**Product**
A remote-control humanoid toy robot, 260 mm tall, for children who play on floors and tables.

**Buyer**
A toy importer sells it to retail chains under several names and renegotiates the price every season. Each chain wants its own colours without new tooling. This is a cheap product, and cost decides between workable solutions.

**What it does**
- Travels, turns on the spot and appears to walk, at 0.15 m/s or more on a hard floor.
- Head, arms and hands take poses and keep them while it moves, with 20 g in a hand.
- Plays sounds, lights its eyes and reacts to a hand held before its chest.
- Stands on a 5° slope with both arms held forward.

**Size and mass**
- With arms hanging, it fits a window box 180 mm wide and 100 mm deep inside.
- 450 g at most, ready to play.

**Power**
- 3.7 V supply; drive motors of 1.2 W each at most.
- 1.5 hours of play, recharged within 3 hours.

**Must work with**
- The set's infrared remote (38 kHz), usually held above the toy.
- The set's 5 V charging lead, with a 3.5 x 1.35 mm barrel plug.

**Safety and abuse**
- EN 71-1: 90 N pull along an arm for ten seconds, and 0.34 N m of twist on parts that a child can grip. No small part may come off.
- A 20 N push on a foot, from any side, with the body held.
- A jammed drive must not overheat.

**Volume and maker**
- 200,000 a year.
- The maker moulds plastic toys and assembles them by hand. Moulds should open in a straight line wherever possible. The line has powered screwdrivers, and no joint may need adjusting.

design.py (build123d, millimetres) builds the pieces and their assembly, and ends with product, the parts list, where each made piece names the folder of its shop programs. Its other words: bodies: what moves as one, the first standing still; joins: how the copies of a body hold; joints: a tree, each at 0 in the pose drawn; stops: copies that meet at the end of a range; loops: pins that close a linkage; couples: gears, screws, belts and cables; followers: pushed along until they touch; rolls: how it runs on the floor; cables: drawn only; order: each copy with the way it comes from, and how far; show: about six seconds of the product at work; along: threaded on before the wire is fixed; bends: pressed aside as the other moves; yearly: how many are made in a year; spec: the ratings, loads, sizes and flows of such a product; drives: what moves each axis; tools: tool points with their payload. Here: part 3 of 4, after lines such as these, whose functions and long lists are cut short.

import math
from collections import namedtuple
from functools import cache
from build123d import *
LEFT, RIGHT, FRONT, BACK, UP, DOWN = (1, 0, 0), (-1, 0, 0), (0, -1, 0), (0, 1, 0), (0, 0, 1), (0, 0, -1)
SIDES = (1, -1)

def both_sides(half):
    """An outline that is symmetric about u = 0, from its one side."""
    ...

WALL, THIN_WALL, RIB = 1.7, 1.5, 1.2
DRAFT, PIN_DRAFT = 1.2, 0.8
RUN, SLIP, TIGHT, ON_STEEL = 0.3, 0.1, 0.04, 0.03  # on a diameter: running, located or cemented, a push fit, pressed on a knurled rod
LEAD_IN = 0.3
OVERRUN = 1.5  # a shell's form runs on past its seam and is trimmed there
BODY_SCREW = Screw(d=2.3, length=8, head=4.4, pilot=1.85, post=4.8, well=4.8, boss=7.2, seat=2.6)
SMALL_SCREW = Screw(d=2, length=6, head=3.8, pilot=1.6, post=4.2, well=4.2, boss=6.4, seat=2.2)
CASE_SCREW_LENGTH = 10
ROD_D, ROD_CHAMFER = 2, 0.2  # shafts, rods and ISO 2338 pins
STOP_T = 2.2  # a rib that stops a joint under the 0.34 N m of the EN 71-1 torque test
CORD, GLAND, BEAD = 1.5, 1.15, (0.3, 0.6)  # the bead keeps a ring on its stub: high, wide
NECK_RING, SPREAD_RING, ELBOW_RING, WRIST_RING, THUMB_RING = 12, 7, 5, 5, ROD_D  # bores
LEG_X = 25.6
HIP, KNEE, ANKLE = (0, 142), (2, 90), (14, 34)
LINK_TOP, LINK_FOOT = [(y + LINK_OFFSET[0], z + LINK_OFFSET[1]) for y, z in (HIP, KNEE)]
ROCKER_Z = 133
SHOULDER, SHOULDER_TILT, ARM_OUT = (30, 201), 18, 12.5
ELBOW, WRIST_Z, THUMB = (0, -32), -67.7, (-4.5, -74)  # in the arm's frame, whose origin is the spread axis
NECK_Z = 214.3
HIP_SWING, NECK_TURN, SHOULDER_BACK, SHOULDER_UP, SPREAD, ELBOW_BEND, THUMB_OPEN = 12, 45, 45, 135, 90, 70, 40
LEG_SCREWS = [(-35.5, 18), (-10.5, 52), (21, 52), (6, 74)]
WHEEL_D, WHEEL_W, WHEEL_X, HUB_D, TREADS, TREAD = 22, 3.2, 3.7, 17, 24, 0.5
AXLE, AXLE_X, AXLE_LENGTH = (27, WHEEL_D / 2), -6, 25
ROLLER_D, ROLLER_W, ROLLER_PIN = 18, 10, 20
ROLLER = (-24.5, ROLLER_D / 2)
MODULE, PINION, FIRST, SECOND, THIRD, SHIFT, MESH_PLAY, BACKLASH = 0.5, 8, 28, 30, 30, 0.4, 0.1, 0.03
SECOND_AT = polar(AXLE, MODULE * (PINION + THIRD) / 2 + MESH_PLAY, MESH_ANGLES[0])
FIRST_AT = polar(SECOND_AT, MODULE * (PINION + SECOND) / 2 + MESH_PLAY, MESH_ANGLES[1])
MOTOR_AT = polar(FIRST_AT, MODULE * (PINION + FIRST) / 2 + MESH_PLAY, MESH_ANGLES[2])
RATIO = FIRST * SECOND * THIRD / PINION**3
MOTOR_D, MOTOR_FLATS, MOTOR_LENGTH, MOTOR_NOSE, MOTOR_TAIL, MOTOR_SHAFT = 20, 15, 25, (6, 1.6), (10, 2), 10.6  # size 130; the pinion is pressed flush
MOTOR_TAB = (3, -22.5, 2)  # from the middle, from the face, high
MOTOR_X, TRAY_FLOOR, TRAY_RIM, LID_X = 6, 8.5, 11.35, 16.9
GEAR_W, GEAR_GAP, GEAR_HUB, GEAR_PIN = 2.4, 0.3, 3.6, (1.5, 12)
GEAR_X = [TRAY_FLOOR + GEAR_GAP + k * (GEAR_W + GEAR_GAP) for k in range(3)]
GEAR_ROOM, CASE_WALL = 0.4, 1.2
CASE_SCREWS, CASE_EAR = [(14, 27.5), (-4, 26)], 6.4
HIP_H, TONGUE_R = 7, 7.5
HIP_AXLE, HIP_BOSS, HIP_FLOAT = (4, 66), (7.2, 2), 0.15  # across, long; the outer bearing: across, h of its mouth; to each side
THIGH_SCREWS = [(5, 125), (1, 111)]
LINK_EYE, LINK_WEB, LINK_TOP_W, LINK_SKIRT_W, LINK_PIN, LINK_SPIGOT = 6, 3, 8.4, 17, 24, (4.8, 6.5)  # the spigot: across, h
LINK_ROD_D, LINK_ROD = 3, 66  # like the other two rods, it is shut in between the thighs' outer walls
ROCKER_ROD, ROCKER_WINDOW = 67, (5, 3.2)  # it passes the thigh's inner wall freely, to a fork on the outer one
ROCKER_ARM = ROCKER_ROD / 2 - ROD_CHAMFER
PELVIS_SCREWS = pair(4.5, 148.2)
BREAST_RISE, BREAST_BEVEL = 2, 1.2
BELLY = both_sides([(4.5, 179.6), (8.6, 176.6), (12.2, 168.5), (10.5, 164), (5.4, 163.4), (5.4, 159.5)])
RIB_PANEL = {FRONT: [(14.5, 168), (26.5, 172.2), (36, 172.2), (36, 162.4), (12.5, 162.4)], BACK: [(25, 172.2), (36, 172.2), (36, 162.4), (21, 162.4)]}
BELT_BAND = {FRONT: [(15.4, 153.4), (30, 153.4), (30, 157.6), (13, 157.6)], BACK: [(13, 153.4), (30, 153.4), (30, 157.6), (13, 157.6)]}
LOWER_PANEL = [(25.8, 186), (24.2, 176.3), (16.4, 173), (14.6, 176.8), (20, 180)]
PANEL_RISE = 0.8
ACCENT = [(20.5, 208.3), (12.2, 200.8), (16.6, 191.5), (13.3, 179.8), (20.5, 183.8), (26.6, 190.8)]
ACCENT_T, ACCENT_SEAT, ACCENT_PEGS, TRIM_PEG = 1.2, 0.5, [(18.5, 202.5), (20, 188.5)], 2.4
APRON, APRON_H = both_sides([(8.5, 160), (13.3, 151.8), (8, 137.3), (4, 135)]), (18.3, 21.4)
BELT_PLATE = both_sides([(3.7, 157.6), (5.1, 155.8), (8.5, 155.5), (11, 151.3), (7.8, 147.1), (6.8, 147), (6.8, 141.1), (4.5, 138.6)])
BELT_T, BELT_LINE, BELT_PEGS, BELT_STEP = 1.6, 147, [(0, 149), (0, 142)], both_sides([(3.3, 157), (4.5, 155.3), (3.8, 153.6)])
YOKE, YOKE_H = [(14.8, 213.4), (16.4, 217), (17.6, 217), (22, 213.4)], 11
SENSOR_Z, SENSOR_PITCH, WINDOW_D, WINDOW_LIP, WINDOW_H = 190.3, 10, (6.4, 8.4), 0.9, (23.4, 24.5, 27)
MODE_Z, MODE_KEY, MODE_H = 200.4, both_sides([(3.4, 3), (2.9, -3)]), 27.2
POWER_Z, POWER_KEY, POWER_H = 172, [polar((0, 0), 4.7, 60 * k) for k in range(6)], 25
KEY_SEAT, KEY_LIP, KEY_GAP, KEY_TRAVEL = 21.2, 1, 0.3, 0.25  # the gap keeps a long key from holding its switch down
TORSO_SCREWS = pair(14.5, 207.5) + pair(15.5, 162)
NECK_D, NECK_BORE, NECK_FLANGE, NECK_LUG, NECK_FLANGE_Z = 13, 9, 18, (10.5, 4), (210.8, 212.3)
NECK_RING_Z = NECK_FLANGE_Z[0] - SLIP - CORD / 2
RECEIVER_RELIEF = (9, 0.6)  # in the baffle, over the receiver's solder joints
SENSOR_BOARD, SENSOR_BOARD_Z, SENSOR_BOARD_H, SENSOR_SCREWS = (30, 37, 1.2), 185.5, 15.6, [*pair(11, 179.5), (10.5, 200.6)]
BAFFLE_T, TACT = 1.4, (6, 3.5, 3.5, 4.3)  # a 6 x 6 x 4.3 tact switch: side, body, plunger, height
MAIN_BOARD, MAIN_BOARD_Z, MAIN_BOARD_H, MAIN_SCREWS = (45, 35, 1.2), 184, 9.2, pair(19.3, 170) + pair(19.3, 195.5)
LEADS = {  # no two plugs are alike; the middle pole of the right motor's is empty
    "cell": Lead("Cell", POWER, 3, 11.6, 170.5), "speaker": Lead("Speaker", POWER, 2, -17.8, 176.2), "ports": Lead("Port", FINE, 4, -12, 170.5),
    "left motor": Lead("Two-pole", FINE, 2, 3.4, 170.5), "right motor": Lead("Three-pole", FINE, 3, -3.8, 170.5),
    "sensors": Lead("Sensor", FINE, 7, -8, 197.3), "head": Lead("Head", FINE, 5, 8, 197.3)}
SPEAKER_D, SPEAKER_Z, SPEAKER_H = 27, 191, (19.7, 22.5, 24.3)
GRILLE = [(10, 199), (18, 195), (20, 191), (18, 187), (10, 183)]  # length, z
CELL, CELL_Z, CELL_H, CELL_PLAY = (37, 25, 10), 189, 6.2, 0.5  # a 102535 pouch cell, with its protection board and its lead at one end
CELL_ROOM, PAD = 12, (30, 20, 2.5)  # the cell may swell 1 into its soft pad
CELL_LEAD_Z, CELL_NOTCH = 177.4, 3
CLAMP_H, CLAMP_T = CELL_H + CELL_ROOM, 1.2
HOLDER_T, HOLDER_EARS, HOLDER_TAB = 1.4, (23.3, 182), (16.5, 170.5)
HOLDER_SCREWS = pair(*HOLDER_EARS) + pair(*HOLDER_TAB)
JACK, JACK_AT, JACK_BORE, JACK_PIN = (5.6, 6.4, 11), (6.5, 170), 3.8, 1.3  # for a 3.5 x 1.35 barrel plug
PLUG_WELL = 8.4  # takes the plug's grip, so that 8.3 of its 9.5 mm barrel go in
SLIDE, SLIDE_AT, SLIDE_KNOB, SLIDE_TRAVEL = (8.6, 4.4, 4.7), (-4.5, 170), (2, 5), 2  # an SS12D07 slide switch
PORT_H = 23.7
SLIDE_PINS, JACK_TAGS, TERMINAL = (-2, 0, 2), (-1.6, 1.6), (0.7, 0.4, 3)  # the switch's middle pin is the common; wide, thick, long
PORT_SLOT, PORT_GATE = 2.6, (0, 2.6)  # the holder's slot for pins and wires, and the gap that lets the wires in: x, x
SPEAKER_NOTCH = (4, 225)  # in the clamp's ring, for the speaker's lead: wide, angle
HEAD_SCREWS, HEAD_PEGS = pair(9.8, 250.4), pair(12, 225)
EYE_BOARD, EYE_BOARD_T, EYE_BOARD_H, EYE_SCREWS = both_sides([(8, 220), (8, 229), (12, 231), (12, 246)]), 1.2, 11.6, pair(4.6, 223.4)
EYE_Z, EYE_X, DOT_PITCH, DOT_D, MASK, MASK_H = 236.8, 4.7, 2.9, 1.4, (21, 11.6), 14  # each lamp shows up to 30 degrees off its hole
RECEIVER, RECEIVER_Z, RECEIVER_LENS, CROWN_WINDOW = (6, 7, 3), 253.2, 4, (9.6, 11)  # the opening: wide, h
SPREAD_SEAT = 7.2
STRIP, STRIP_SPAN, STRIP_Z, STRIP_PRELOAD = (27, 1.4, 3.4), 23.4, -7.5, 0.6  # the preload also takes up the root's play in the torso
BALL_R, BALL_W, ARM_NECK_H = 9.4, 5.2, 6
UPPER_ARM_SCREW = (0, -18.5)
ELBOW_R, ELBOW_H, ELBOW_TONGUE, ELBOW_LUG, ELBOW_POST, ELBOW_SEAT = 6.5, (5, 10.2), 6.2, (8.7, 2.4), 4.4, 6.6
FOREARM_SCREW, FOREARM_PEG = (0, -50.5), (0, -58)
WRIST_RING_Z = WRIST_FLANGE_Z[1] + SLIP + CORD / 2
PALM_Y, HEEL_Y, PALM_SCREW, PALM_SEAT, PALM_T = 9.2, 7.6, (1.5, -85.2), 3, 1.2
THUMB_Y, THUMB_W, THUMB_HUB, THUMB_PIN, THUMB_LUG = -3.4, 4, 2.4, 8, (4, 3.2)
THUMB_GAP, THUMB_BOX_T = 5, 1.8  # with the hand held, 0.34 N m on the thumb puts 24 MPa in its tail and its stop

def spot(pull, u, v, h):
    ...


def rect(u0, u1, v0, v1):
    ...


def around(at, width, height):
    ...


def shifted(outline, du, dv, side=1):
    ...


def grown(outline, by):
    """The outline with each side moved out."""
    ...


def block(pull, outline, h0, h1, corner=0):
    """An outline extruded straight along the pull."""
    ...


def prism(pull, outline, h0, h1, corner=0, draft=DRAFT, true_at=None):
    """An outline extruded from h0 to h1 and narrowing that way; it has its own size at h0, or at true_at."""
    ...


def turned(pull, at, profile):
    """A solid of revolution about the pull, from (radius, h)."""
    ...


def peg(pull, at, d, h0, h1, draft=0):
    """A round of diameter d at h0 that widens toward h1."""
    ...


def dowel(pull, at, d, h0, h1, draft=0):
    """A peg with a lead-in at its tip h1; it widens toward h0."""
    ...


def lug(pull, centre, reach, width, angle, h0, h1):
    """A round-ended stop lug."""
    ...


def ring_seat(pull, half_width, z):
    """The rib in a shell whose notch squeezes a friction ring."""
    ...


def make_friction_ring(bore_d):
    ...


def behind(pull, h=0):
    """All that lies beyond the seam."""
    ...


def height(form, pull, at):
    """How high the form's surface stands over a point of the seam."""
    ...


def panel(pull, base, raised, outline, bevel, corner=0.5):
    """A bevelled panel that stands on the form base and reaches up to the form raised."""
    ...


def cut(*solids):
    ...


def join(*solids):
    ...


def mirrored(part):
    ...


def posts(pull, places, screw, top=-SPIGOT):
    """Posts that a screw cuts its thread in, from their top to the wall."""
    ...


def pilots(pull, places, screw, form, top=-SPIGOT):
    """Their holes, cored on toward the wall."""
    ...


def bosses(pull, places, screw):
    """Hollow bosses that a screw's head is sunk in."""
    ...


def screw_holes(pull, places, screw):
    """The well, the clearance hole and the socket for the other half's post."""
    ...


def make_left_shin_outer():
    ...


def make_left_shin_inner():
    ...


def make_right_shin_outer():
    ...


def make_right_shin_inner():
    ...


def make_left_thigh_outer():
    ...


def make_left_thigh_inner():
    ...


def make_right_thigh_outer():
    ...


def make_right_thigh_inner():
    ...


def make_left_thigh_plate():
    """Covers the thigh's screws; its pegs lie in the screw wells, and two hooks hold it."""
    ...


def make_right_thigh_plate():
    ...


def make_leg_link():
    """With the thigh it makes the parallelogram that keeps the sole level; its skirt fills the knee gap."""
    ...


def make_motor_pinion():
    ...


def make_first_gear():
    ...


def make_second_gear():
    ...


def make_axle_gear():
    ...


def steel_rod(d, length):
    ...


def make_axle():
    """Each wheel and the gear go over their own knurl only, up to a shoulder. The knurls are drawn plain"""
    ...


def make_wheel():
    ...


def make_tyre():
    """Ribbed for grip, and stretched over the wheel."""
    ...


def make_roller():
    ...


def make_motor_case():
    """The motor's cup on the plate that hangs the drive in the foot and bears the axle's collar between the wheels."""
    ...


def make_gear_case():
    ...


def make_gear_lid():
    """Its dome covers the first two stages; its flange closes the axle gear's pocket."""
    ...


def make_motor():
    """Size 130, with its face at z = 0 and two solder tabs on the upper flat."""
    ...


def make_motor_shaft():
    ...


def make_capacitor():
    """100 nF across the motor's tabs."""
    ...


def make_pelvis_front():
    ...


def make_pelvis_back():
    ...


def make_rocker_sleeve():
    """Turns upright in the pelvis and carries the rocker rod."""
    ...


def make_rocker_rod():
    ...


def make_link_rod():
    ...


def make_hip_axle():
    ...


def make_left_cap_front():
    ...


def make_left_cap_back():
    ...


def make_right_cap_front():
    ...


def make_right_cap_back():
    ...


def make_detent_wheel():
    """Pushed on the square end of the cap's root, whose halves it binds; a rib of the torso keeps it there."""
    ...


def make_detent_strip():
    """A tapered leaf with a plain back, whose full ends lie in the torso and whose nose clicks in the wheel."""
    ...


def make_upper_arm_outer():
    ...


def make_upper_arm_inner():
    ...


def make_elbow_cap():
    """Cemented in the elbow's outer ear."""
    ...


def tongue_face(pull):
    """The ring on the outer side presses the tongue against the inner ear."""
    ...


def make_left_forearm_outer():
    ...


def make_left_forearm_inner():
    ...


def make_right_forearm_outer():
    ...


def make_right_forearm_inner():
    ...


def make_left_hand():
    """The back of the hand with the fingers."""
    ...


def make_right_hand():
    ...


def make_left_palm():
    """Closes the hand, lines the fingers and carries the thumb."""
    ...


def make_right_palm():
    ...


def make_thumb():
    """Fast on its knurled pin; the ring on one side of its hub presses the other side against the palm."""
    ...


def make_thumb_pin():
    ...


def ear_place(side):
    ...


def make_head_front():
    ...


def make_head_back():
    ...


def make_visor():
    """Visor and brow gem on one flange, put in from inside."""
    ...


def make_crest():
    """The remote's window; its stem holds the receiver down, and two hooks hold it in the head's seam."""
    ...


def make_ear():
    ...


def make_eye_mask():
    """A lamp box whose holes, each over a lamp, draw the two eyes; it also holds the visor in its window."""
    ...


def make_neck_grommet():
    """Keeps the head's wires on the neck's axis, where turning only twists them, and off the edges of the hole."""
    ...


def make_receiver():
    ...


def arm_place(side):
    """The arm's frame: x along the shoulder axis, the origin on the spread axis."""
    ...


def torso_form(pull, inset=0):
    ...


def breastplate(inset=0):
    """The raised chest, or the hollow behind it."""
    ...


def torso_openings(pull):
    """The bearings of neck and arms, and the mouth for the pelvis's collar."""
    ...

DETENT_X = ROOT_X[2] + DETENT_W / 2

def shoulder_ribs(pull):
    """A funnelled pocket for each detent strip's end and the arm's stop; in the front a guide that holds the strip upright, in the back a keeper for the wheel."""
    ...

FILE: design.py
SENSORS = [(-SENSOR_PITCH, WINDOW_D[0]), (0, WINDOW_D[1]), (SENSOR_PITCH, WINDOW_D[0])]
KEYS = [shifted(MODE_KEY, 0, MODE_Z), shifted(POWER_KEY, 0, POWER_Z)]


def chest_holes():
    """For the sensor windows, the keys and the trim's pegs."""
    pegs = [(side * x, z) for x, z in ACCENT_PEGS for side in SIDES] + BELT_PEGS
    return [*(peg(FRONT, (x, SENSOR_Z), d + SLIP, 30, 20) for x, d in SENSORS),
            *(prism(FRONT, grown(key, RUN / 2), 19, 30, 0.5, PIN_DRAFT, true_at=27) for key in KEYS),
            *(peg(FRONT, at, TRIM_PEG + SLIP / 2, 17, 30) for at in pegs)]


def chest_seats():
    """Level seats behind the chest for the lips of windows and keys."""
    row = around((0, SENSOR_Z), 2 * SENSOR_PITCH + WINDOW_D[0] + 3, WINDOW_D[1] + 3)
    return [(row, WINDOW_H[1], 3), *((grown(key, KEY_LIP + 0.4), KEY_SEAT, 0.6) for key in KEYS)]


def neck_seat(pull):
    """The rib that squeezes the neck's friction ring."""
    return ring_seat(pull, NECK_RING / 2 + GLAND + RIB, NECK_RING_Z) - peg(UP, (0, 0), NECK_RING + 2 * GLAND, NECK_RING_Z - 1, NECK_RING_Z + 1)


def flank_panels(pull):
    """The raised bands that run round the ribs and the waist."""
    return [torso_form(pull, -PANEL_RISE) & prism(pull, shifted(outline[pull], 0, 0, side), -1, 26, 0.5, 2, true_at=10)
            for outline in (RIB_PANEL, BELT_BAND) for side in SIDES]


def make_torso_front():
    form, chest = torso_form(FRONT), torso_form(FRONT, -BREAST_RISE)
    with BuildPart() as shell:
        join(form, breastplate(), panel(FRONT, form, torso_form(FRONT, -PANEL_RISE), BELLY, 0.8), *flank_panels(FRONT))
        for side in SIDES:
            add(panel(FRONT, chest, torso_form(FRONT, -BREAST_RISE - ACCENT_SEAT), shifted(LOWER_PANEL, 0, 0, side), 0.5))
        join(prism(FRONT, APRON, APRON_H[0], APRON_H[1], 1, 14), prism(FRONT, grown(KEYS[0], 1.8), MODE_H - 2, MODE_H + 0.2, 0.8, 15))
        with BuildPart(mode=Mode.SUBTRACT):
            join(torso_form(FRONT, WALL), breastplate(WALL), behind(FRONT), *torso_openings(FRONT))
            cut(*posts(FRONT, TORSO_SCREWS, BODY_SCREW), *posts(FRONT, MAIN_SCREWS, SMALL_SCREW, MAIN_BOARD_H),
                *posts(FRONT, SENSOR_SCREWS, SMALL_SCREW, SENSOR_BOARD_H))
            cut(*shoulder_ribs(FRONT), neck_seat(FRONT), *(prism(FRONT, outline, 30, h - 0.1, corner, true_at=h)
                    for outline, h, corner in chest_seats()))
            join(*(prism(FRONT, grown(outline, 0.2), h - 2.5, h, corner, true_at=h) for outline, h, corner in chest_seats()))
        cut(*chest_holes(), *pilots(FRONT, TORSO_SCREWS, BODY_SCREW, form), *pilots(FRONT, MAIN_SCREWS, SMALL_SCREW, form, MAIN_BOARD_H),
            *pilots(FRONT, SENSOR_SCREWS, SMALL_SCREW, form, SENSOR_BOARD_H))
        cut(*(turned(FRONT, (x, SENSOR_Z), [(0, 26.6), (d / 2, 26.6), (d / 2 + 1.1, 28), (0, 28)]) for x, d in SENSORS))
    return shell.part


def plug_well():
    return peg(BACK, JACK_AT, PLUG_WELL, PORT_H + RIB, 30, DRAFT)

def back_holes():
    """The sound slots, the switch's slot and the socket's mouth."""
    knob = SLIDE_KNOB[0] + 2 * RUN
    return [*(block(BACK, around((0, z), length, 1.6), 15, 30, 0.6) for length, z in GRILLE),
            block(BACK, around(SLIDE_AT, knob + SLIDE_TRAVEL, knob), 15, 30), peg(BACK, JACK_AT, JACK_BORE + 0.6, 15, 30), plug_well()]


def make_torso_back():
    form, (reach, width) = torso_form(BACK), NECK_LUG
    stop = reach * math.sin(math.radians(NECK_TURN)) + width / 2
    with BuildPart() as shell:
        join(form, *(prism(BACK, shifted(YOKE, 0, 0, side), -OVERRUN, YOKE_H, 0.5, 3, true_at=0) for side in SIDES), *flank_panels(BACK))
        with BuildPart(mode=Mode.SUBTRACT):
            join(torso_form(BACK, WALL), behind(BACK), *torso_openings(BACK))
            cut(*bosses(BACK, TORSO_SCREWS, BODY_SCREW), *posts(BACK, HOLDER_SCREWS, SMALL_SCREW, CELL_H), *shoulder_ribs(BACK), neck_seat(BACK),
                peg(BACK, JACK_AT, PLUG_WELL + 2 * WALL, PORT_H, 25, PIN_DRAFT))
            cut(*(prism(BACK, shifted(rect(stop, stop + STOP_T, NECK_FLANGE_Z[0], NECK_Z), 0, 0, side), 25, 5, draft=PIN_DRAFT, true_at=7)
                  for side in SIDES))
            seat = SPEAKER_D / 2 + SLIP
            cut(turned(BACK, (0, SPEAKER_Z), [(seat - 1.5, 25), (seat - 1.4, SPEAKER_H[2]), (seat, SPEAKER_H[2]), (seat + 0.05, SPEAKER_H[1] - 0.5),
                                              (seat + RIB, SPEAKER_H[1] - 0.5), (seat + RIB + 0.1, 25)]))
            for at, size in ((JACK_AT, JACK), (SLIDE_AT, SLIDE)):
                pocket = grown(around(at, *size[:2]), SLIP)
                cut(prism(BACK, grown(pocket, RIB), 25, PORT_H - 3, true_at=PORT_H - 3) - block(BACK, pocket, 0, PORT_H))
        cut(*screw_holes(BACK, TORSO_SCREWS, BODY_SCREW), *pilots(BACK, HOLDER_SCREWS, SMALL_SCREW, form, CELL_H), *back_holes())
    return shell.part


@cache
def make_left_accent():
    with BuildPart() as accent:
        add(torso_form(FRONT, -BREAST_RISE - SLIP / 2 - ACCENT_T) & prism(FRONT, ACCENT, 15, 32, 0.4, 3, true_at=25))
        with BuildPart(mode=Mode.SUBTRACT):
            add(torso_form(FRONT, -BREAST_RISE - SLIP / 2))
            cut(*(dowel(FRONT, at, TRIM_PEG, 30, height(torso_form(FRONT), FRONT, at) - 1) for at in ACCENT_PEGS))
    return accent.part


def make_right_accent():
    return mirrored(make_left_accent())


def make_belt_plate():
    top = APRON_H[1] + BELT_T
    with BuildPart() as plate:
        join(prism(FRONT, BELT_PLATE, APRON_H[1], top, 0.6, 15), prism(FRONT, BELT_STEP, top - 0.2, top + 0.4, 0.4, 15))
        cut(prism(FRONT, around((0, BELT_LINE), 20, 0.8), top + 0.1, top - 0.4, draft=25))
        join(*(dowel(FRONT, at, TRIM_PEG, APRON_H[1] + 0.5, APRON_H[0] + 0.3) for at in BELT_PEGS))
    return plate.part


def key(outline, top):
    """A hollow key with a lip behind the chest and a web over its switch."""
    stem = SENSOR_BOARD_H + TACT[3] + KEY_GAP
    with BuildPart() as cap:
        join(prism(UP, outline, KEY_SEAT - 0.5, top, 0.5, PIN_DRAFT, true_at=top), block(UP, grown(outline, KEY_LIP), stem, KEY_SEAT, 0.8))
        cut(*(prism(UP, around((side * 1.3, 0), 1.4, 3.4), stem - 1, top - 1.5, true_at=stem) for side in SIDES))
    return cap.part


def make_mode_key():
    return key(MODE_KEY, MODE_H)


def make_power_key():
    return key(POWER_KEY, POWER_H)


def window(d):
    back, lip, top = WINDOW_H
    with BuildPart() as lens:
        add(turned(UP, (0, 0), [(0, top - 1.2), (d / 2 - 1.2, top - 1.3), (d / 2 - 1.1, back), (d / 2 + WINDOW_LIP, back), (d / 2 + WINDOW_LIP, lip),
                                (d / 2, lip), (d / 2 - 0.03, top - 0.3), (d / 2 - 0.8, top), (0, top)]))
    return lens.part


def make_emitter_window():
    return window(WINDOW_D[0])


def make_receiver_window():
    return window(WINDOW_D[1])


def make_light_baffle():
    """Three tubes keep the emitters' light from the receiver, and hold the windows in."""
    with BuildPart() as baffle:
        add(block(FRONT, both_sides([(8, 176), (14.6, 176), (14.6, 195.6), (0, 195.6)]), SENSOR_BOARD_H, SENSOR_BOARD_H + BAFFLE_T, 0.8))
        join(*(peg(FRONT, (x, SENSOR_Z), d + 2 * WINDOW_LIP - 0.2, WINDOW_H[0], SENSOR_BOARD_H, PIN_DRAFT) for x, d in SENSORS))
        cut(*(peg(FRONT, (x, SENSOR_Z), d - 0.8, WINDOW_H[0] + 1, SENSOR_BOARD_H - 1, PIN_DRAFT) for x, d in SENSORS))
        cut(peg(FRONT, (0, SENSOR_Z), RECEIVER_RELIEF[0], SENSOR_BOARD_H + RECEIVER_RELIEF[1], SENSOR_BOARD_H - 1, PIN_DRAFT))
        cut(*(peg(FRONT, at, SMALL_SCREW.post + 2 * SLIP, 0, 30) for at in SENSOR_SCREWS))
    return baffle.part


CELL_POCKET = grown(around((0, CELL_Z), *CELL[:2]), CELL_PLAY)


def make_speaker_clamp():
    """Its ring holds the speaker by the rim, clear of the magnet; its plate closes the cell's pocket, and two forks set it on the holder's posts."""
    (x, z), top, outside = HOLDER_EARS, CLAMP_H + CLAMP_T, SPEAKER_D / 2 - SLIP / 2
    wide, angle = SPEAKER_NOTCH
    with BuildPart() as clamp:
        join(block(BACK, grown(CELL_POCKET, RIB), CLAMP_H, top, 1), block(BACK, around((0, z), 2 * x + 2, 6.8), CLAMP_H, top, 0.5),
             peg(BACK, (0, SPEAKER_Z), 2 * outside + 0.6, CLAMP_H, top))
        with BuildPart():
            add(turned(BACK, (0, SPEAKER_Z), [(outside - RIB - 0.05, top), (outside + 0.05, top), (outside, SPEAKER_H[1] - LEAD_IN),
                                              (outside - LEAD_IN, SPEAKER_H[1]), (outside - RIB, SPEAKER_H[1])]))
            cut(lug(BACK, (0, SPEAKER_Z), SPEAKER_D, wide, angle, top - 1, SPEAKER_H[2]))
        cut(*(lug(BACK, (side * (x + 4), z), 4, SMALL_SCREW.post + 2 * RUN, 90 + 90 * side, CLAMP_H - 1, top + 1) for side in SIDES))
    return clamp.part


def make_cell_holder():
    """A tray for the cell, notched from the rim for its lead. Screwed down, it presses the speaker clamp home, and rails
    each side of their terminals keep switch and socket in their seats; their wires slip in by the gap between the two."""
    floor, ear, z = CELL_H - HOLDER_T, SMALL_SCREW.head / 2 + 1, SLIDE_AT[1]
    with BuildPart() as holder:
        join(prism(BACK, grown(CELL_POCKET, RIB), floor, CLAMP_H, draft=PIN_DRAFT),
             block(BACK, around((0, HOLDER_EARS[1]), 2 * (HOLDER_EARS[0] + ear), 2 * ear), floor, CELL_H, 2),
             block(BACK, rect(-HOLDER_TAB[0] - ear, HOLDER_TAB[0] + ear, HOLDER_TAB[1] - ear, CELL_LEAD_Z), floor, CELL_H, 2),
             block(BACK, rect(-11.2, 11.2, z - 4.8, z), floor, CELL_H, 1))
        for (x, _), size in ((SLIDE_AT, SLIDE), (JACK_AT, JACK)):
            join(*(prism(BACK, around((x, z + way * (PORT_SLOT / 2 + 0.8)), size[0] - 1.6, RIB), CELL_H - 0.5, PORT_H - size[2], draft=PIN_DRAFT,
                         true_at=PORT_H - size[2]) for way in SIDES))
        cut(prism(BACK, CELL_POCKET, CLAMP_H + 1, CELL_H, true_at=CELL_H, draft=PIN_DRAFT),
            prism(BACK, around((CELL[0] / 2 + 1, CELL_LEAD_Z + 0.4), 4, CELL_NOTCH), CLAMP_H + 1, CELL_H + 0.4, true_at=CELL_H, draft=PIN_DRAFT))
        cut(*(peg(BACK, at, SMALL_SCREW.d + 0.2, 0, 30) for at in HOLDER_SCREWS))
        cut(block(BACK, rect(SLIDE_AT[0] - 3.4, JACK_AT[0] + 2.8, z - PORT_SLOT / 2, z + PORT_SLOT / 2), 0, 30), block(BACK, rect(*PORT_GATE, z - 6, z), 0, 30))
    return holder.part


# ======================================================================== Boards and bought electrics

def board(outline, thickness, holes, corner=1):
    with BuildPart() as laminate:
        with BuildSketch() as sketch:
            Polygon(*outline, align=None)
            fillet(sketch.vertices(), corner)
            with Locations(*holes):
                Circle(SMALL_SCREW.d / 2 + 0.1, mode=Mode.SUBTRACT)
        extrude(amount=thickness, dir=UP)
    return laminate.part


def make_main_board():
    """Controller, sound memory, amplifier, motor driver, fuse and charger; its parts face the back."""
    return board(around((0, 0), *MAIN_BOARD[:2]), MAIN_BOARD[2], shifted(MAIN_SCREWS, 0, -MAIN_BOARD_Z))


def make_sensor_board():
    """Two emitters, the gesture receiver and the keys' switches."""
    return board(around((0, 0), *SENSOR_BOARD[:2]), SENSOR_BOARD[2], shifted(SENSOR_SCREWS, 0, -SENSOR_BOARD_Z))


def make_eye_board():
    return board(shifted(EYE_BOARD, 0, -EYE_Z), EYE_BOARD_T, shifted(EYE_SCREWS, 0, -EYE_Z), 0.8)


def plain(width, depth, high, corner=0):
    with BuildPart() as body:
        add(block(UP, around((0, 0), width, depth), 0, high, corner))
    return body.part


def make_socket(lead):
    series = lead.series
    with BuildPart() as socket:
        add(plain(series.pitch * (lead.poles - 1) + series.extra, series.wide, series.high))
        cut(make_plug(lead))
    return socket.part


def make_plug(lead):
    """Keyed by the rib on its one side."""
    series = lead.series
    long, wide = series.pitch * (lead.poles - 1) + series.extra - 1, series.wide - 1.4
    with BuildPart() as plug:
        join(block(UP, around((0, 0), long, wide), 1, series.plug_top), block(UP, around((0, wide / 2 + 0.1), long / 2, 0.4), 1, series.plug_top))
    return plug.part


def terminals(places):
    return [block(DOWN, around((x, 0), *TERMINAL[:2]), 0, TERMINAL[2]) for x in places]


def make_tact_switch():
    side, high, plunger, _ = TACT
    with BuildPart() as switch:
        add(plain(side, side, high))
        cut(peg(UP, (0, 0), plunger + SLIP, high - 1 - KEY_TRAVEL, high + 1))
    return switch.part


def make_tact_plunger():
    with BuildPart() as plunger:
        add(peg(UP, (0, 0), TACT[2], TACT[1] - 1, TACT[3]))
    return plunger.part


def make_slide_switch():
    with BuildPart() as switch:
        join(plain(*SLIDE), *terminals(SLIDE_PINS))
        cut(block(UP, around((0, 0), SLIDE_KNOB[0] + SLIDE_TRAVEL, SLIDE_KNOB[0] + SLIP), SLIDE[2] - 2, SLIDE[2] + 1))
    return switch.part


def make_slide_knob():
    with BuildPart() as knob:
        add(block(UP, around((0, 0), SLIDE_KNOB[0], SLIDE_KNOB[0]), SLIDE[2] - 1.95, SLIDE[2] + SLIDE_KNOB[1]))
    return knob.part


def make_charging_socket():
    """For a 3.5 x 1.35 barrel plug."""
    with BuildPart() as socket:
        join(plain(*JACK), *terminals(JACK_TAGS))
        cut(peg(UP, (0, 0), JACK_BORE, 2, JACK[2] + 1))
        add(dowel(UP, (0, 0), JACK_PIN, 1, JACK[2] - 1.5))
    return socket.part


def make_foam_pad():
    """Adhesive on both faces, and squeezed a fifth between the cell and the speaker clamp."""
    with BuildPart() as pad:
        Box(*PAD, align=(Align.CENTER, Align.CENTER, Align.MIN))
    return pad.part


def make_speaker():
    magnet, basket, rim = [h - SPEAKER_H[0] for h in SPEAKER_H]
    with BuildPart() as speaker:
        add(turned(UP, (0, 0), [(0, magnet), (7, magnet), (7, basket - 1), (SPEAKER_D / 2 - 1.5, basket), (SPEAKER_D / 2, basket),
                                (SPEAKER_D / 2, rim), (SPEAKER_D / 2 - 1.5, rim), (4, rim - 1.2), (0, rim - 0.6)]))
    return speaker.part


# ======================================================================== Assembly

def frame(origin, normal):
    """A place whose z is the normal and whose y is up."""
    return Location(Plane(origin, Vector(UP).cross(Vector(normal)) if normal[0] >= 0 else FRONT, normal))


def leg_place(side):
    return Pos(side * LEG_X, 0, 0)


def across(side, at, x):
    """On a shaft that lies across the leg."""
    return leg_place(side) * frame((x, *at), LEFT)


def outward(side):
    return LEFT if side > 0 else RIGHT


def either_arm(side):
    """For pieces that serve both arms."""
    return arm_place(side) * Rot(0, 0, 90 - 90 * side)


def thumb_place(side):
    return either_arm(side) * frame((THUMB[0], side * THUMB_Y, THUMB[1]), FRONT)


def heads(pull, places, h, base=Location()):
    """Screws that are driven against the pull, their heads bearing at h."""
    return [base * frame(spot(pull, *at, h), pull) for at in places]


def make_screw(screw, length):
    """A pan-head tapping screw with a cross recess."""
    high = 0.83 * screw.d
    with BuildPart() as part:
        add(turned(UP, (0, 0), [(0, -length), (0.2, -length), (screw.d / 2, 0.8 * screw.d - length), (screw.d / 2, 0), (screw.head / 2, 0),
                                (screw.head / 2, 0.58 * high), (screw.head / 3, high), (0, high)]))
        cut(*(prism(UP, around((0, 0), *size), high + 0.1, high / 2, draft=8) for size in ((screw.d, 0.5), (0.5, screw.d))))
    return part.part


HANDS = {1: "left", -1: "right"}
SCREWS = {
    "Screw": {"torso": heads(BACK, TORSO_SCREWS, BODY_SCREW.seat), "pelvis": heads(BACK, PELVIS_SCREWS, BODY_SCREW.seat)},
    "Small screw": {"head": heads(BACK, HEAD_SCREWS, SMALL_SCREW.seat), "eye board": heads(BACK, EYE_SCREWS, EYE_BOARD_T - EYE_BOARD_H),
                    "sensor board": heads(BACK, SENSOR_SCREWS, SENSOR_BOARD[2] - SENSOR_BOARD_H),
                    "main board": heads(BACK, MAIN_SCREWS, MAIN_BOARD[2] - MAIN_BOARD_H),
                    "cell holder": heads(FRONT, HOLDER_SCREWS, HOLDER_T - CELL_H)},
    "Case screw": {}}
for side, hand in HANDS.items():
    SCREWS["Screw"] |= {f"{hand} cap": heads(BACK, [(0, 0)], SPREAD_SEAT, arm_place(side)),
                        f"{hand} thigh": heads(outward(side), THIGH_SCREWS, BODY_SCREW.seat, leg_place(side)),
                        f"{hand} shin": heads(outward(-side), LEG_SCREWS, BODY_SCREW.seat, leg_place(side))}
    SCREWS["Small screw"] |= {f"{hand} {where}": heads(outward(-side), [at], h, arm_place(side)) for where, at, h in (
        ("upper arm", UPPER_ARM_SCREW, SMALL_SCREW.seat), ("elbow", ELBOW, ELBOW_SEAT), ("forearm", FOREARM_SCREW, SMALL_SCREW.seat),
        ("hand", PALM_SCREW, PALM_T - PALM_SEAT))}
    SCREWS["Case screw"][f"{hand} drive"] = heads(LEFT, CASE_SCREWS, TRAY_RIM + CASE_WALL, leg_place(side))


def screw_places(piece):
    return [place for places in SCREWS[piece].values() for place in places]


def lead_place(name):
    return frame((LEADS[name].x, MAIN_BOARD[2] - MAIN_BOARD_H, LEADS[name].z), BACK)


if __name__ == "__main__":
    pinion, first, second, third = make_motor_pinion(), make_first_gear(), make_second_gear(), make_axle_gear()
    wheel, tyre, roller = make_wheel(), make_tyre(), make_roller()
    motor_case, gear_case, gear_lid, motor = make_motor_case(), make_gear_case(), make_gear_lid(), make_motor()
    shaft, capacitor, axle, link = make_motor_shaft(), make_capacitor(), make_axle(), make_leg_link()
    gear_pin, roller_pin, knee_pin, thumb_pin = steel_rod(*GEAR_PIN), steel_rod(ROD_D, ROLLER_PIN), steel_rod(LINK_ROD_D, LINK_PIN), make_thumb_pin()
    upper_outer, upper_inner, elbow_cap, thumb = make_upper_arm_outer(), make_upper_arm_inner(), make_elbow_cap(), make_thumb()
    detent_wheel, strip, ear, emitter_window = make_detent_wheel(), make_detent_strip(), make_ear(), make_emitter_window()
    tact, plunger = make_tact_switch(), make_tact_plunger()
    screw, small_screw = make_screw(BODY_SCREW, BODY_SCREW.length), make_screw(SMALL_SCREW, SMALL_SCREW.length)
    case_screw = make_screw(SMALL_SCREW, CASE_SCREW_LENGTH)
    neck_ring, spread_ring, elbow_ring, wrist_ring, thumb_ring = [make_friction_ring(d)
            for d in (NECK_RING, SPREAD_RING, ELBOW_RING, WRIST_RING, THUMB_RING)]
    socket, plug = {name: make_socket(lead) for name, lead in LEADS.items()}, {name: make_plug(lead) for name, lead in LEADS.items()}
    assembly = Compound(children=[
        Pos() * make_torso_front(),  # Torso front-1
        Pos() * make_torso_back(),  # Torso back-1
        Pos() * make_left_accent(),  # Left accent-1
        Pos() * make_right_accent(),  # Right accent-1
        Pos() * make_belt_plate(),  # Belt plate-1
        frame((0, 0, MODE_Z), FRONT) * make_mode_key(),  # Mode key-1
        frame((0, 0, POWER_Z), FRONT) * make_power_key(),  # Power key-1
        *[frame((side * SENSOR_PITCH, 0, SENSOR_Z), FRONT) * emitter_window for side in SIDES],  # Emitter window
        frame((0, 0, SENSOR_Z), FRONT) * make_receiver_window(),  # Receiver window-1
        Pos() * make_light_baffle(),  # Light baffle-1
        frame((0, SENSOR_BOARD[2] - SENSOR_BOARD_H, SENSOR_BOARD_Z), FRONT) * make_sensor_board(),  # Sensor board-1
        *[frame((0, -SENSOR_BOARD_H, z), FRONT) * tact for z in (MODE_Z, POWER_Z)],  # Tact switch
        *[frame((0, -SENSOR_BOARD_H, z), FRONT) * plunger for z in (MODE_Z, POWER_Z)],  # Tact plunger
        frame((0, -MAIN_BOARD_H, MAIN_BOARD_Z), BACK) * make_main_board(),  # Main board-1
        lead_place("left motor") * socket["left motor"],  # Two-pole socket-1
        lead_place("left motor") * plug["left motor"],  # Two-pole plug-1
        lead_place("right motor") * socket["right motor"],  # Three-pole socket-1
        lead_place("right motor") * plug["right motor"],  # Three-pole plug-1
        lead_place("cell") * socket["cell"],  # Cell socket-1
        lead_place("cell") * plug["cell"],  # Cell plug-1
        lead_place("speaker") * socket["speaker"],  # Speaker socket-1
        lead_place("speaker") * plug["speaker"],  # Speaker plug-1
        lead_place("ports") * socket["ports"],  # Port socket-1
        lead_place("ports") * plug["ports"],  # Port plug-1
        lead_place("head") * socket["head"],  # Head socket-1
        lead_place("head") * plug["head"],  # Head plug-1
        lead_place("sensors") * socket["sensors"],  # Sensor socket-1
        lead_place("sensors") * plug["sensors"],  # Sensor plug-1
        frame((0, 0, SPEAKER_Z), BACK) * Pos(0, 0, SPEAKER_H[0]) * make_speaker(),  # Speaker-1
        Pos() * make_speaker_clamp(),  # Speaker clamp-1
        frame((0, CELL_H + CELL[2], CELL_Z), BACK) * make_foam_pad(),  # Foam pad-1
        frame((0, CELL_H, CELL_Z), BACK) * plain(*CELL, 1.5),  # Cell-1
        Pos() * make_cell_holder(),  # Cell holder-1
        frame(spot(BACK, *JACK_AT, PORT_H - JACK[2]), BACK) * make_charging_socket(),  # Charging socket-1
        frame(spot(BACK, *SLIDE_AT, PORT_H - SLIDE[2]), BACK) * make_slide_switch(),  # Slide switch-1
        frame(spot(BACK, *SLIDE_AT, PORT_H - SLIDE[2]), BACK) * Pos(SLIDE_TRAVEL / 2, 0, 0) * make_slide_knob(),  # Slide knob-1
        Pos() * make_head_front(),  # Head front-1
        Pos() * make_head_back(),  # Head back-1
        Pos() * make_visor(),  # Visor-1
        Pos() * make_crest(),  # Crest-1
        *[ear_place(side) * frame((0, 0, 0), outward(side)) * ear for side in SIDES],  # Ear
        Pos() * make_eye_mask(),  # Eye mask-1
        frame((0, EYE_BOARD_T - EYE_BOARD_H, EYE_Z), FRONT) * make_eye_board(),  # Eye board-1
        Pos(0, 0, RECEIVER_Z) * make_receiver(),  # Remote receiver-1
        Pos() * make_neck_grommet(),  # Neck grommet-1
        Pos(0, 0, NECK_RING_Z) * neck_ring,  # Neck ring-1
        *[arm_place(side) * frame((0, BALL_W + GLAND / 2, 0), BACK) * spread_ring for side in SIDES],  # Spread ring
        *[either_arm(side) * frame((tongue_face(LEFT) + GLAND / 2, *ELBOW), LEFT) * elbow_ring for side in SIDES],  # Elbow ring
        *[arm_place(side) * Pos(0, 0, WRIST_RING_Z) * wrist_ring for side in SIDES],  # Wrist ring
        *[thumb_place(side) * Pos(0, 0, (THUMB_GAP - GLAND) / 2) * thumb_ring for side in SIDES],  # Thumb ring
        arm_place(1) * make_left_cap_front(),  # Left cap front-1
        arm_place(1) * make_left_cap_back(),  # Left cap back-1
        arm_place(-1) * make_right_cap_front(),  # Right cap front-1
        arm_place(-1) * make_right_cap_back(),  # Right cap back-1
        *[either_arm(side) * frame((DETENT_X, 0, 0), LEFT) * detent_wheel for side in SIDES],  # Detent wheel
        *[either_arm(side) * frame((DETENT_X, 0, STRIP_Z), LEFT) * strip for side in SIDES],  # Detent strip
        *[either_arm(side) * upper_outer for side in SIDES],  # Upper arm outer
        *[either_arm(side) * upper_inner for side in SIDES],  # Upper arm inner
        *[either_arm(side) * frame((ELBOW_H[1], *ELBOW), LEFT) * elbow_cap for side in SIDES],  # Elbow cap
        arm_place(1) * make_left_forearm_outer(),  # Left forearm outer-1
        arm_place(1) * make_left_forearm_inner(),  # Left forearm inner-1
        arm_place(-1) * make_right_forearm_outer(),  # Right forearm outer-1
        arm_place(-1) * make_right_forearm_inner(),  # Right forearm inner-1
        arm_place(1) * make_left_hand(),  # Left hand-1
        arm_place(-1) * make_right_hand(),  # Right hand-1
        arm_place(1) * make_left_palm(),  # Left palm-1
        arm_place(-1) * make_right_palm(),  # Right palm-1
        *[thumb_place(side) * thumb for side in SIDES],  # Thumb
        *[thumb_place(side) * Pos(0, 0, -THUMB_PIN / 2) * thumb_pin for side in SIDES],  # Thumb pin
        Pos() * make_pelvis_front(),  # Pelvis front-1
        Pos() * make_pelvis_back(),  # Pelvis back-1
        Pos(0, 0, ROCKER_Z) * make_rocker_sleeve(),  # Rocker sleeve-1
        frame((-ROCKER_ROD / 2, 0, ROCKER_Z), LEFT) * make_rocker_rod(),  # Rocker rod-1
        frame((-LINK_ROD / 2, *LINK_TOP), LEFT) * make_link_rod(),  # Link rod-1
        frame((-HIP_AXLE[1] / 2, *HIP), LEFT) * make_hip_axle(),  # Hip axle-1
        leg_place(1) * make_left_thigh_outer(),  # Left thigh outer-1
        leg_place(1) * make_left_thigh_inner(),  # Left thigh inner-1
        leg_place(1) * make_left_thigh_plate(),  # Left thigh plate-1
        leg_place(-1) * make_right_thigh_outer(),  # Right thigh outer-1
        leg_place(-1) * make_right_thigh_inner(),  # Right thigh inner-1
        leg_place(-1) * make_right_thigh_plate(),  # Right thigh plate-1
        *[leg_place(side) * link for side in SIDES],  # Leg link
        *[across(side, LINK_FOOT, -LINK_PIN / 2) * knee_pin for side in SIDES],  # Knee pin
        leg_place(1) * make_left_shin_outer(),  # Left shin outer-1
        leg_place(1) * make_left_shin_inner(),  # Left shin inner-1
        leg_place(-1) * make_right_shin_outer(),  # Right shin outer-1
        leg_place(-1) * make_right_shin_inner(),  # Right shin inner-1
        *[leg_place(side) * motor_case for side in SIDES],  # Motor case
        *[leg_place(side) * gear_case for side in SIDES],  # Gear case
        *[leg_place(side) * gear_lid for side in SIDES],  # Gear lid
        *[across(side, MOTOR_AT, MOTOR_X) * motor for side in SIDES],  # Motor
        *[across(side, MOTOR_AT, MOTOR_X) * shaft for side in SIDES],  # Motor shaft
        *[across(side, MOTOR_AT, MOTOR_X + MOTOR_TAB[1]) * Pos(0, MOTOR_FLATS / 2, 0) * capacitor for side in SIDES],  # Capacitor
        *[across(side, MOTOR_AT, GEAR_X[1]) * pinion for side in SIDES],  # Motor pinion
        *[across(side, FIRST_AT, GEAR_X[2]) * first for side in SIDES],  # First gear
        *[across(side, SECOND_AT, GEAR_X[1]) * second for side in SIDES],  # Second gear
        *[across(side, AXLE, GEAR_X[0]) * third for side in SIDES],  # Axle gear
        *[across(side, at, MOTOR_X + 1) * gear_pin for side in SIDES for at in (FIRST_AT, SECOND_AT)],  # Gear pin
        *[across(side, AXLE, AXLE_X) * axle for side in SIDES],  # Axle
        *[across(side, AXLE, way * WHEEL_X) * wheel for side in SIDES for way in SIDES],  # Wheel
        *[across(side, AXLE, way * WHEEL_X) * tyre for side in SIDES for way in SIDES],  # Tyre
        *[across(side, ROLLER, 0) * roller for side in SIDES],  # Roller
        *[across(side, ROLLER, -ROLLER_PIN / 2) * roller_pin for side in SIDES],  # Roller pin
        *[place * screw for place in screw_places("Screw")],  # Screw
        *[place * small_screw for place in screw_places("Small screw")],  # Small screw
        *[place * case_screw for place in screw_places("Case screw")],  # Case screw
    ])


# ======================================================================== Product

YELLOW, BLACK, SMOKE, NATURAL = "#f9d708 plastic", "#151515 plastic", "#0b0b0e plastic", "#eeeadf plastic"
POM = "acetal (POM)"


def made(material, finish, *names, **more):
    return {name: {"folder": name.lower().replace(" ", "_"), "material": material, "finish": finish, **more} for name in names}


def handed(*names):
    return [f"{hand.capitalize()} {name}" for name in names for hand in HANDS.values()]


def unit(name, *parts):
    return {piece: {"bought": name, "material": material, "finish": finish, "grams": grams} for piece, material, finish, grams in parts}


def screws(where):
    """The names of the screws that close a place."""
    piece = next(name for name, places in SCREWS.items() if where in places)
    numbers = [name for name, places in SCREWS[piece].items() for _ in places]
    return [f"{piece}-{k}" for k, name in enumerate(numbers, 1) if name == where]


def put(copies, way=None, travel=30, **more):
    return {"put": [copies] if isinstance(copies, str) else copies, **({"from": list(way), "travel": travel} if way else {}), **more}


def group(name, *steps):
    return {"group": name, "steps": list(steps)}


def hinge(name, on, moves, at, axis, *limits, **more):
    return {"name": name, "type": "hinge", "on": on, "moves": moves, "at": list(at), "axis": list(axis),
            **({"range": list(limits)} if limits else {}), **more}


def stop(joint, at, *between):
    return {"joint": joint, "at": at, "between": list(between)}


PIECES = {
    **made("ABS", BLACK, "Torso front", "Torso back", "Mode key", "Power key", "Light baffle", "Cell holder", "Speaker clamp", "Ear", "Eye mask",
           "Elbow cap", "Thumb", "Wheel",
           *handed("cap front", "cap back", "palm", "thigh outer", "thigh inner", "thigh plate", "shin outer", "shin inner")),
    **made("ABS", YELLOW, "Head front", "Head back", "Belt plate", "Pelvis front", "Pelvis back", "Upper arm outer", "Upper arm inner",
           *handed("accent", "forearm outer", "forearm inner", "hand")),
    # Gears and bores are greased. The axle turns at 180 rpm under 0.8 N: 0.004 MPa m/s, which greased ABS bears.
    **made("ABS", NATURAL, "Motor case", "Gear case", "Gear lid"),
    **made("PC", SMOKE, "Visor", "Crest", "Emitter window", "Receiver window"),  # smoked: it passes red and infrared light
    **made(POM, NATURAL, "First gear", "Axle gear", "Detent wheel", "Rocker sleeve"), **made(POM, NATURAL, "Detent strip", flexible=True),
    **made(POM, BLACK, "Leg link", "Roller"),
    **made("PA6", NATURAL, "Second gear"), **made("TPE", "black rubber", "Tyre"),
    **made("cold-heading steel C10C", "zinc steel", "Axle", "Thumb pin"), **made("spring steel", "zinc steel", "Hip axle", "Rocker rod", "Link rod"),
    **made("FR4", "#1d6b3a plastic", "Main board", "Sensor board", "Eye board"),
    **unit("brushed DC motor, size 130, 3.7 V 1.2 W, 9000 rpm", ("Motor", "steel DC01", "zinc steel", 16), ("Motor shaft", "steel C45", "steel", 1)),
    **unit("motor pinion, 8 teeth, module 0.5, bore 2", ("Motor pinion", "brass C360", "brass", 0.4)),
    **unit("ceramic disc capacitor 100 nF 50 V", ("Capacitor", "ceramic", "#c8742a plastic", 0.1)),
    **unit("lithium polymer cell 102535, 3.7 V 900 mAh, 2 C, with protection board and thermistor",
           ("Cell", "aluminium 1050-H14", "#2b62c4 plastic", 18)),
    **unit("speaker 27 mm, 8 ohm 0.5 W", ("Speaker", "steel DC01", "zinc steel", 5)),
    **unit("self-adhesive soft foam pad {} x {} x {}".format(*PAD), ("Foam pad", "foam", "#333333 plastic", 0.08)),
    **unit("cable grommet for a 6 mm hole", ("Neck grommet", "rubber", "black rubber", 0.2)),
    **unit("DC barrel socket 3.5 x 1.35, 5 V 0.5 A", ("Charging socket", "PBT-GF30", BLACK, 0.6)),
    **unit("slide switch SS12D07, 50 V 0.5 A", ("Slide switch", "steel DC01", "zinc steel", 0.4), ("Slide knob", POM, BLACK, 0.04)),
    **unit("tact switch 6 x 6 x 4.3, 12 V 50 mA, with its own dome spring", ("Tact switch", "PBT-GF30", "zinc steel", 0.2),
           ("Tact plunger", POM, BLACK, 0.03)),
    **unit("infrared receiver module 38 kHz, 3.3 V", ("Remote receiver", "PC", SMOKE, 0.3)),
    **{piece: entry for name, series, poles, *_ in LEADS.values() for piece, entry in
       unit(f"keyed wire-to-board connector, {series.pitch} mm, {poles} poles, {series.amps} A",
            (f"{name} socket", "PA6", NATURAL, 0.04 * poles * series.amps), (f"{name} plug", "PA6", NATURAL, 0.02 * poles * series.amps)).items()},
    "Gear pin": {"bought": "ISO2338 {}x{}".format(*GEAR_PIN)}, "Roller pin": {"bought": f"ISO2338 {ROD_D}x{ROLLER_PIN}"},
    "Knee pin": {"bought": f"ISO2338 {LINK_ROD_D}x{LINK_PIN}"},
    **{f"{joint} ring": {"bought": f"ORING {d}x{CORD}"}
       for joint, d in (("Neck", NECK_RING), ("Spread", SPREAD_RING), ("Elbow", ELBOW_RING), ("Wrist", WRIST_RING), ("Thumb", THUMB_RING))},
    "Screw": {"bought": f"TAPPING {BODY_SCREW.d}x{BODY_SCREW.length}"}, "Small screw": {"bought": f"TAPPING {SMALL_SCREW.d}x{SMALL_SCREW.length}"},
    "Case screw": {"bought": f"TAPPING {SMALL_SCREW.d}x{CASE_SCREW_LENGTH}"}}

SOCKETS, PLUGS = [[f"{lead.piece} {part}-1" for lead in LEADS.values()] for part in ("socket", "plug")]
bodies = {
    "torso": ["Torso front-1"],
    "head": ["Head front-1", "Head back-1", "Visor-1", "Crest-1", "Ear-1", "Ear-2", "Eye mask-1", "Eye board-1", "Remote receiver-1",
             "Neck grommet-1", "Neck ring-1", *screws("head"), *screws("eye board")],
    "rocker": ["Rocker sleeve-1", "Rocker rod-1"], "mode key": ["Mode key-1"], "power key": ["Power key-1"], "mode switch": ["Tact plunger-1"],
    "power switch": ["Tact plunger-2"], "switch knob": ["Slide knob-1"]}
# The axles and the thumbs' pins are knurled where they are pressed in plastic; the knurls are not drawn
joins = [
    *([trim, "Torso front-1", "glue"] for trim in ("Left accent-1", "Right accent-1", "Belt plate-1")), ["Link rod-1", "Pelvis front-1", "press"],
    ["Rocker rod-1", "Rocker sleeve-1", "press"],
    *(["Crest-1", half, "snap"] for half in ("Head front-1", "Head back-1")),
    *([socket, "Main board-1", "solder"] for socket in SOCKETS), *([f"Tact switch-{k}", "Sensor board-1", "solder"] for k in (1, 2)),
    ["Foam pad-1", "Cell-1", "glue"], ["Foam pad-1", "Speaker clamp-1", "glue"]]

joints = [
    hinge("neck", "torso", "head", (0, 0, NECK_Z), UP, -NECK_TURN, NECK_TURN, holds_by=["Neck ring-1", "Torso front-1"]),
    hinge("rocker", "torso", "rocker", (0, 0, ROCKER_Z), UP),
    {"name": "switch", "type": "slide", "on": "torso", "moves": "switch knob", "at": list(spot(BACK, *SLIDE_AT, PORT_H)), "axis": list(LEFT),
     "range": [0, SLIDE_TRAVEL], "holds_by": ["Slide knob-1", "Slide switch-1"]}]
stops = [
    *(stop("neck", way * NECK_TURN, "Head back-1", "Torso back-1") for way in SIDES), *(stop("switch", at, "Slide knob-1", "Slide switch-1")
        for at in (0, SLIDE_TRAVEL))]
loops, couples, followers, drives, tools, limb_steps = [], [], [], [], [], []

for k, (name, z) in enumerate((("mode", MODE_Z), ("power", POWER_Z)), 1):
    cap, plunger_copy = f"{name.capitalize()} key-1", f"Tact plunger-{k}"
    push = {"type": "slide", "on": "torso", "axis": list(BACK)}  # the switch's own dome returns the key; within its gap the key is free
    joints += [
        {"name": f"{name} key", "moves": f"{name} key", "at": [0, -KEY_SEAT, z], "range": [0, KEY_GAP + KEY_TRAVEL], "holds_by": "hand", **push},
        {"name": f"{name} switch", "moves": f"{name} switch", "at": [0, -SENSOR_BOARD_H - TACT[1], z], "range": [0, KEY_TRAVEL], **push}]
    stops += [stop(f"{name} key", 0, cap, "Torso front-1"), stop(f"{name} switch", KEY_TRAVEL, plunger_copy, f"Tact switch-{k}")]
    followers.append({"joint": f"{name} switch", "between": [plunger_copy, cap], "toward": -1})

for k, (side, hand) in enumerate(HANDS.items(), 1):
    own = lambda name: f"{hand.capitalize()} {name}-1"
    on_arm = lambda x, y, z: (arm_place(side) * Pos(side * x, y, z)).position
    on_leg = lambda at, x=0: (side * LEG_X + x, *at)
    out, arm_up = arm_place(side).x_axis.direction * side, arm_place(side).z_axis.direction
    two = (2 * k - 1, 2 * k)
    bodies |= {
        f"{hand} cap": [own("cap front"), own("cap back"), f"Detent wheel-{k}", f"Spread ring-{k}", *screws(f"{hand} cap")],
        f"{hand} upper arm": [f"Upper arm outer-{k}", f"Upper arm inner-{k}", f"Elbow cap-{k}", f"Elbow ring-{k}", *screws(f"{hand} upper arm"),
                              *screws(f"{hand} elbow")],
        f"{hand} forearm": [own("forearm outer"), own("forearm inner"), *screws(f"{hand} forearm")],
        f"{hand} hand": [own("hand"), own("palm"), f"Wrist ring-{k}", *screws(f"{hand} hand")],
        f"{hand} thumb": [f"Thumb-{k}", f"Thumb pin-{k}", f"Thumb ring-{k}"],
        f"{hand} thigh": [own("thigh outer"), own("thigh inner"), own("thigh plate"), *screws(f"{hand} thigh")], f"{hand} link": [f"Leg link-{k}"],
        f"{hand} shin": [own("shin outer"), own("shin inner"),
                         *(f"{name}-{k}" for name in ("Motor case", "Gear case", "Gear lid", "Motor", "Capacitor", "Knee pin", "Roller pin")),
                         *(f"Gear pin-{n}" for n in two), *screws(f"{hand} shin"), *screws(f"{hand} drive")],
        f"{hand} axle": [f"Axle-{k}", f"Axle gear-{k}", *(f"{name}-{n}" for name in ("Wheel", "Tyre") for n in two)],
        f"{hand} roller": [f"Roller-{k}"],
        f"{hand} second gear": [f"Second gear-{k}"], f"{hand} first gear": [f"First gear-{k}"],
        f"{hand} rotor": [f"Motor shaft-{k}", f"Motor pinion-{k}"]}
    joins += [
        [f"Detent wheel-{k}", own("cap front"), "press"], [f"Elbow cap-{k}", f"Upper arm outer-{k}", "glue"],
        [f"Thumb pin-{k}", f"Thumb-{k}", "press"], [own("thigh plate"), own("thigh outer"), "snap"],
        [f"Capacitor-{k}", f"Motor-{k}", "solder"], [f"Motor pinion-{k}", f"Motor shaft-{k}", "press"], [f"Axle gear-{k}", f"Axle-{k}", "press"],
        *(fit for n in two for fit in ([f"Wheel-{n}", f"Axle-{k}", "press"], [f"Tyre-{n}", f"Wheel-{n}", "press"]))]  # a tyre is stretched over its wheel's studs
    joints += [
        hinge(f"{hand} shoulder", "torso", f"{hand} cap", on_arm(-ARM_OUT, 0, 0), out * -side, -SHOULDER_BACK, SHOULDER_UP,
              holds_by=[f"Detent strip-{k}", f"Detent wheel-{k}"]),
        hinge(f"{hand} spread", f"{hand} cap", f"{hand} upper arm", on_arm(0, 0, 0), (0, -side, 0), 0, SPREAD,
              holds_by=[f"Spread ring-{k}", f"Upper arm outer-{k}"]),
        hinge(f"{hand} elbow", f"{hand} upper arm", f"{hand} forearm", on_arm(0, *ELBOW), out * -side, 0, ELBOW_BEND,
              holds_by=[f"Elbow ring-{k}", own("forearm outer")]),
        hinge(f"{hand} wrist", f"{hand} forearm", f"{hand} hand", on_arm(0, 0, WRIST_Z), arm_up * side,
              holds_by=[f"Wrist ring-{k}", own("forearm outer")]),
        hinge(f"{hand} thumb", f"{hand} hand", f"{hand} thumb", on_arm(THUMB[0], THUMB_Y, THUMB[1]), (0, side, 0), 0, THUMB_OPEN,
              holds_by=[f"Thumb ring-{k}", own("palm")]),
        # The hips have no motor: the wheels swing them. The right one has the same range and stops, and follows by the rocker.
        hinge(f"{hand} hip", "torso", f"{hand} thigh", on_leg(HIP, -side * (HIP_H + 1)), RIGHT, *((-HIP_SWING, HIP_SWING) if side > 0 else ()),
              **({"holds_by": "load"} if side > 0 else {})),
        hinge(f"{hand} knee", f"{hand} thigh", f"{hand} shin", on_leg(KNEE), RIGHT),
        hinge(f"{hand} link", "torso", f"{hand} link", on_leg(LINK_TOP), RIGHT),
        hinge(f"{hand} wheels", f"{hand} shin", f"{hand} axle", on_leg(AXLE), LEFT),
        hinge(f"{hand} roller", f"{hand} shin", f"{hand} roller", on_leg(ROLLER), LEFT),
        *(hinge(f"{hand} {name}", f"{hand} shin", f"{hand} {name}", on_leg(at, GEAR_X[1]), LEFT)
          for name, at in (("second gear", SECOND_AT), ("first gear", FIRST_AT), ("rotor", MOTOR_AT)))]
    stops += [
        stop(f"{hand} shoulder", -SHOULDER_BACK, own("cap front"), "Torso front-1"),
        stop(f"{hand} shoulder", SHOULDER_UP, own("cap front"), "Torso back-1"),
        stop(f"{hand} spread", 0, f"Upper arm inner-{k}", own("cap front")), stop(f"{hand} spread", SPREAD, f"Upper arm outer-{k}", own("cap front")),
        *(stop(f"{hand} elbow", at, own("forearm outer"), f"Upper arm outer-{k}") for at in (0, ELBOW_BEND)),
        *(stop(f"{hand} thumb", at, f"Thumb-{k}", own("hand")) for at in (0, THUMB_OPEN)),
        *(stop("left hip", way * HIP_SWING, own("thigh inner"), "Leg link-1") for way in SIDES if side > 0)]
    loops += [
        {"between": [f"{hand} link", f"{hand} shin"], "at": on_leg(LINK_FOOT), "axis": LEFT},
        # Between the fork's flat cheeks the rod's tip is free in height and sideways; at a hip's stop it has slid 0.2 down and 0.05 inward
        {"between": [f"{hand} thigh", "rocker"], "type": "slot", "along": (side * (HIP[1] - ROCKER_Z), 0, ROCKER_ARM),
         "at": (side * ROCKER_ARM, HIP[0], ROCKER_Z), "axis": LEFT}]
    couples += [
        {"follows": f"{hand} second gear", "drive": f"{hand} wheels", "ratio": -THIRD / PINION, "between": [f"Second gear-{k}", f"Axle gear-{k}"]},
        {"follows": f"{hand} first gear", "drive": f"{hand} second gear", "ratio": -SECOND / PINION,
         "between": [f"First gear-{k}", f"Second gear-{k}"]},
        {"follows": f"{hand} rotor", "drive": f"{hand} first gear", "ratio": -FIRST / PINION, "between": [f"Motor pinion-{k}", f"First gear-{k}"]}]
    # 0.6 mN m at 9000 rpm, and 0.9 mN m at the driver's limit of 0.6 A, through 49:1 at 70%
    drives.append({"joint": f"{hand} wheels", "by": [f"Motor-{k}", f"Motor shaft-{k}"], "rated": 0.02, "peak": 0.031,
                   "speed": round(9000 * 6 / RATIO), "brake": False})
    tools.append({"on": own("hand"), "at": on_arm(-3, 0, -86), "payload_kg": 0.02})
    limb_steps += [
        *(group(f"wheel {n}", put(f"Wheel-{n}"), put(f"Tyre-{n}", LEFT, 8)) for n in two),
        group(f"{hand} axle", put(f"Axle-{k}"), put(f"@wheel {two[1]}", RIGHT, 10)),
        group(f"{hand} motor", put([f"Motor-{k}", f"Motor shaft-{k}"]), put(f"Motor pinion-{k}", LEFT, 12)),
        group(f"{hand} drive", put(f"Motor case-{k}"), put(f"@{hand} axle", RIGHT), put(f"@wheel {two[0]}", LEFT, 20), put(f"@{hand} motor", LEFT),
              put(f"Gear case-{k}", LEFT, 20), put(f"Axle gear-{k}", LEFT, 14), put([f"Gear pin-{n}" for n in two], LEFT, 14),
              put(f"Second gear-{k}", LEFT, 14), put(f"First gear-{k}", LEFT, 14),
              put(f"Gear lid-{k}", LEFT, 14), put(screws(f"{hand} drive"), LEFT, 14), put(f"Capacitor-{k}", UP, 15)),
        # The motor's lead is threaded through the thigh's window by its bare ends, and soldered to the motor as the shin is built
        group(f"{hand} thigh", put(own("thigh inner")), put(f"Leg link-{k}", outward(side), 20), put(own("thigh outer"), outward(side), 20),
              put(screws(f"{hand} thigh"), outward(side), 22)),
        group(f"{hand} leg", put(own("shin outer")), put([f"Knee pin-{k}", f"Roller pin-{k}"], outward(-side), 20),
              put(f"Roller-{k}", outward(-side), 20), put(f"@{hand} drive", outward(-side)),
              put(f"@{hand} thigh", outward(-side)), put(own("shin inner"), outward(-side)), put(screws(f"{hand} shin"), outward(-side), 32)),
        group(f"{hand} hand", put(own("palm")), put(f"Thumb-{k}", -out, 15), put(f"Thumb ring-{k}", -out, 15), put(f"Thumb pin-{k}", FRONT, 15),
              put(own("hand"), out, 20), put(screws(f"{hand} hand"), -out, 20), put(f"Wrist ring-{k}", arm_up, 6)),
        group(f"{hand} forearm", put(own("forearm outer")), put(f"@{hand} hand", -out, 20), put(own("forearm inner"), -out, 20),
              put(screws(f"{hand} forearm"), -out, 18)),
        group(f"{hand} upper arm", put(f"Upper arm outer-{k}"), put(f"Elbow ring-{k}", -out, 15), put(f"@{hand} forearm", -out, 25),
              put(f"Upper arm inner-{k}", -out, 20),
              put(screws(f"{hand} upper arm") + screws(f"{hand} elbow"), -out, 18), put(f"Elbow cap-{k}", out, 8)),
        group(f"{hand} cap back", put(own("cap back")), put(f"Spread ring-{k}", FRONT, 10)),
        group(f"{hand} arm", put(own("cap front")), put(f"@{hand} upper arm", BACK, 25), put(f"@{hand} cap back", BACK, 20),
              put(screws(f"{hand} cap"), BACK, 20), put(f"Detent wheel-{k}", -out, 8))]
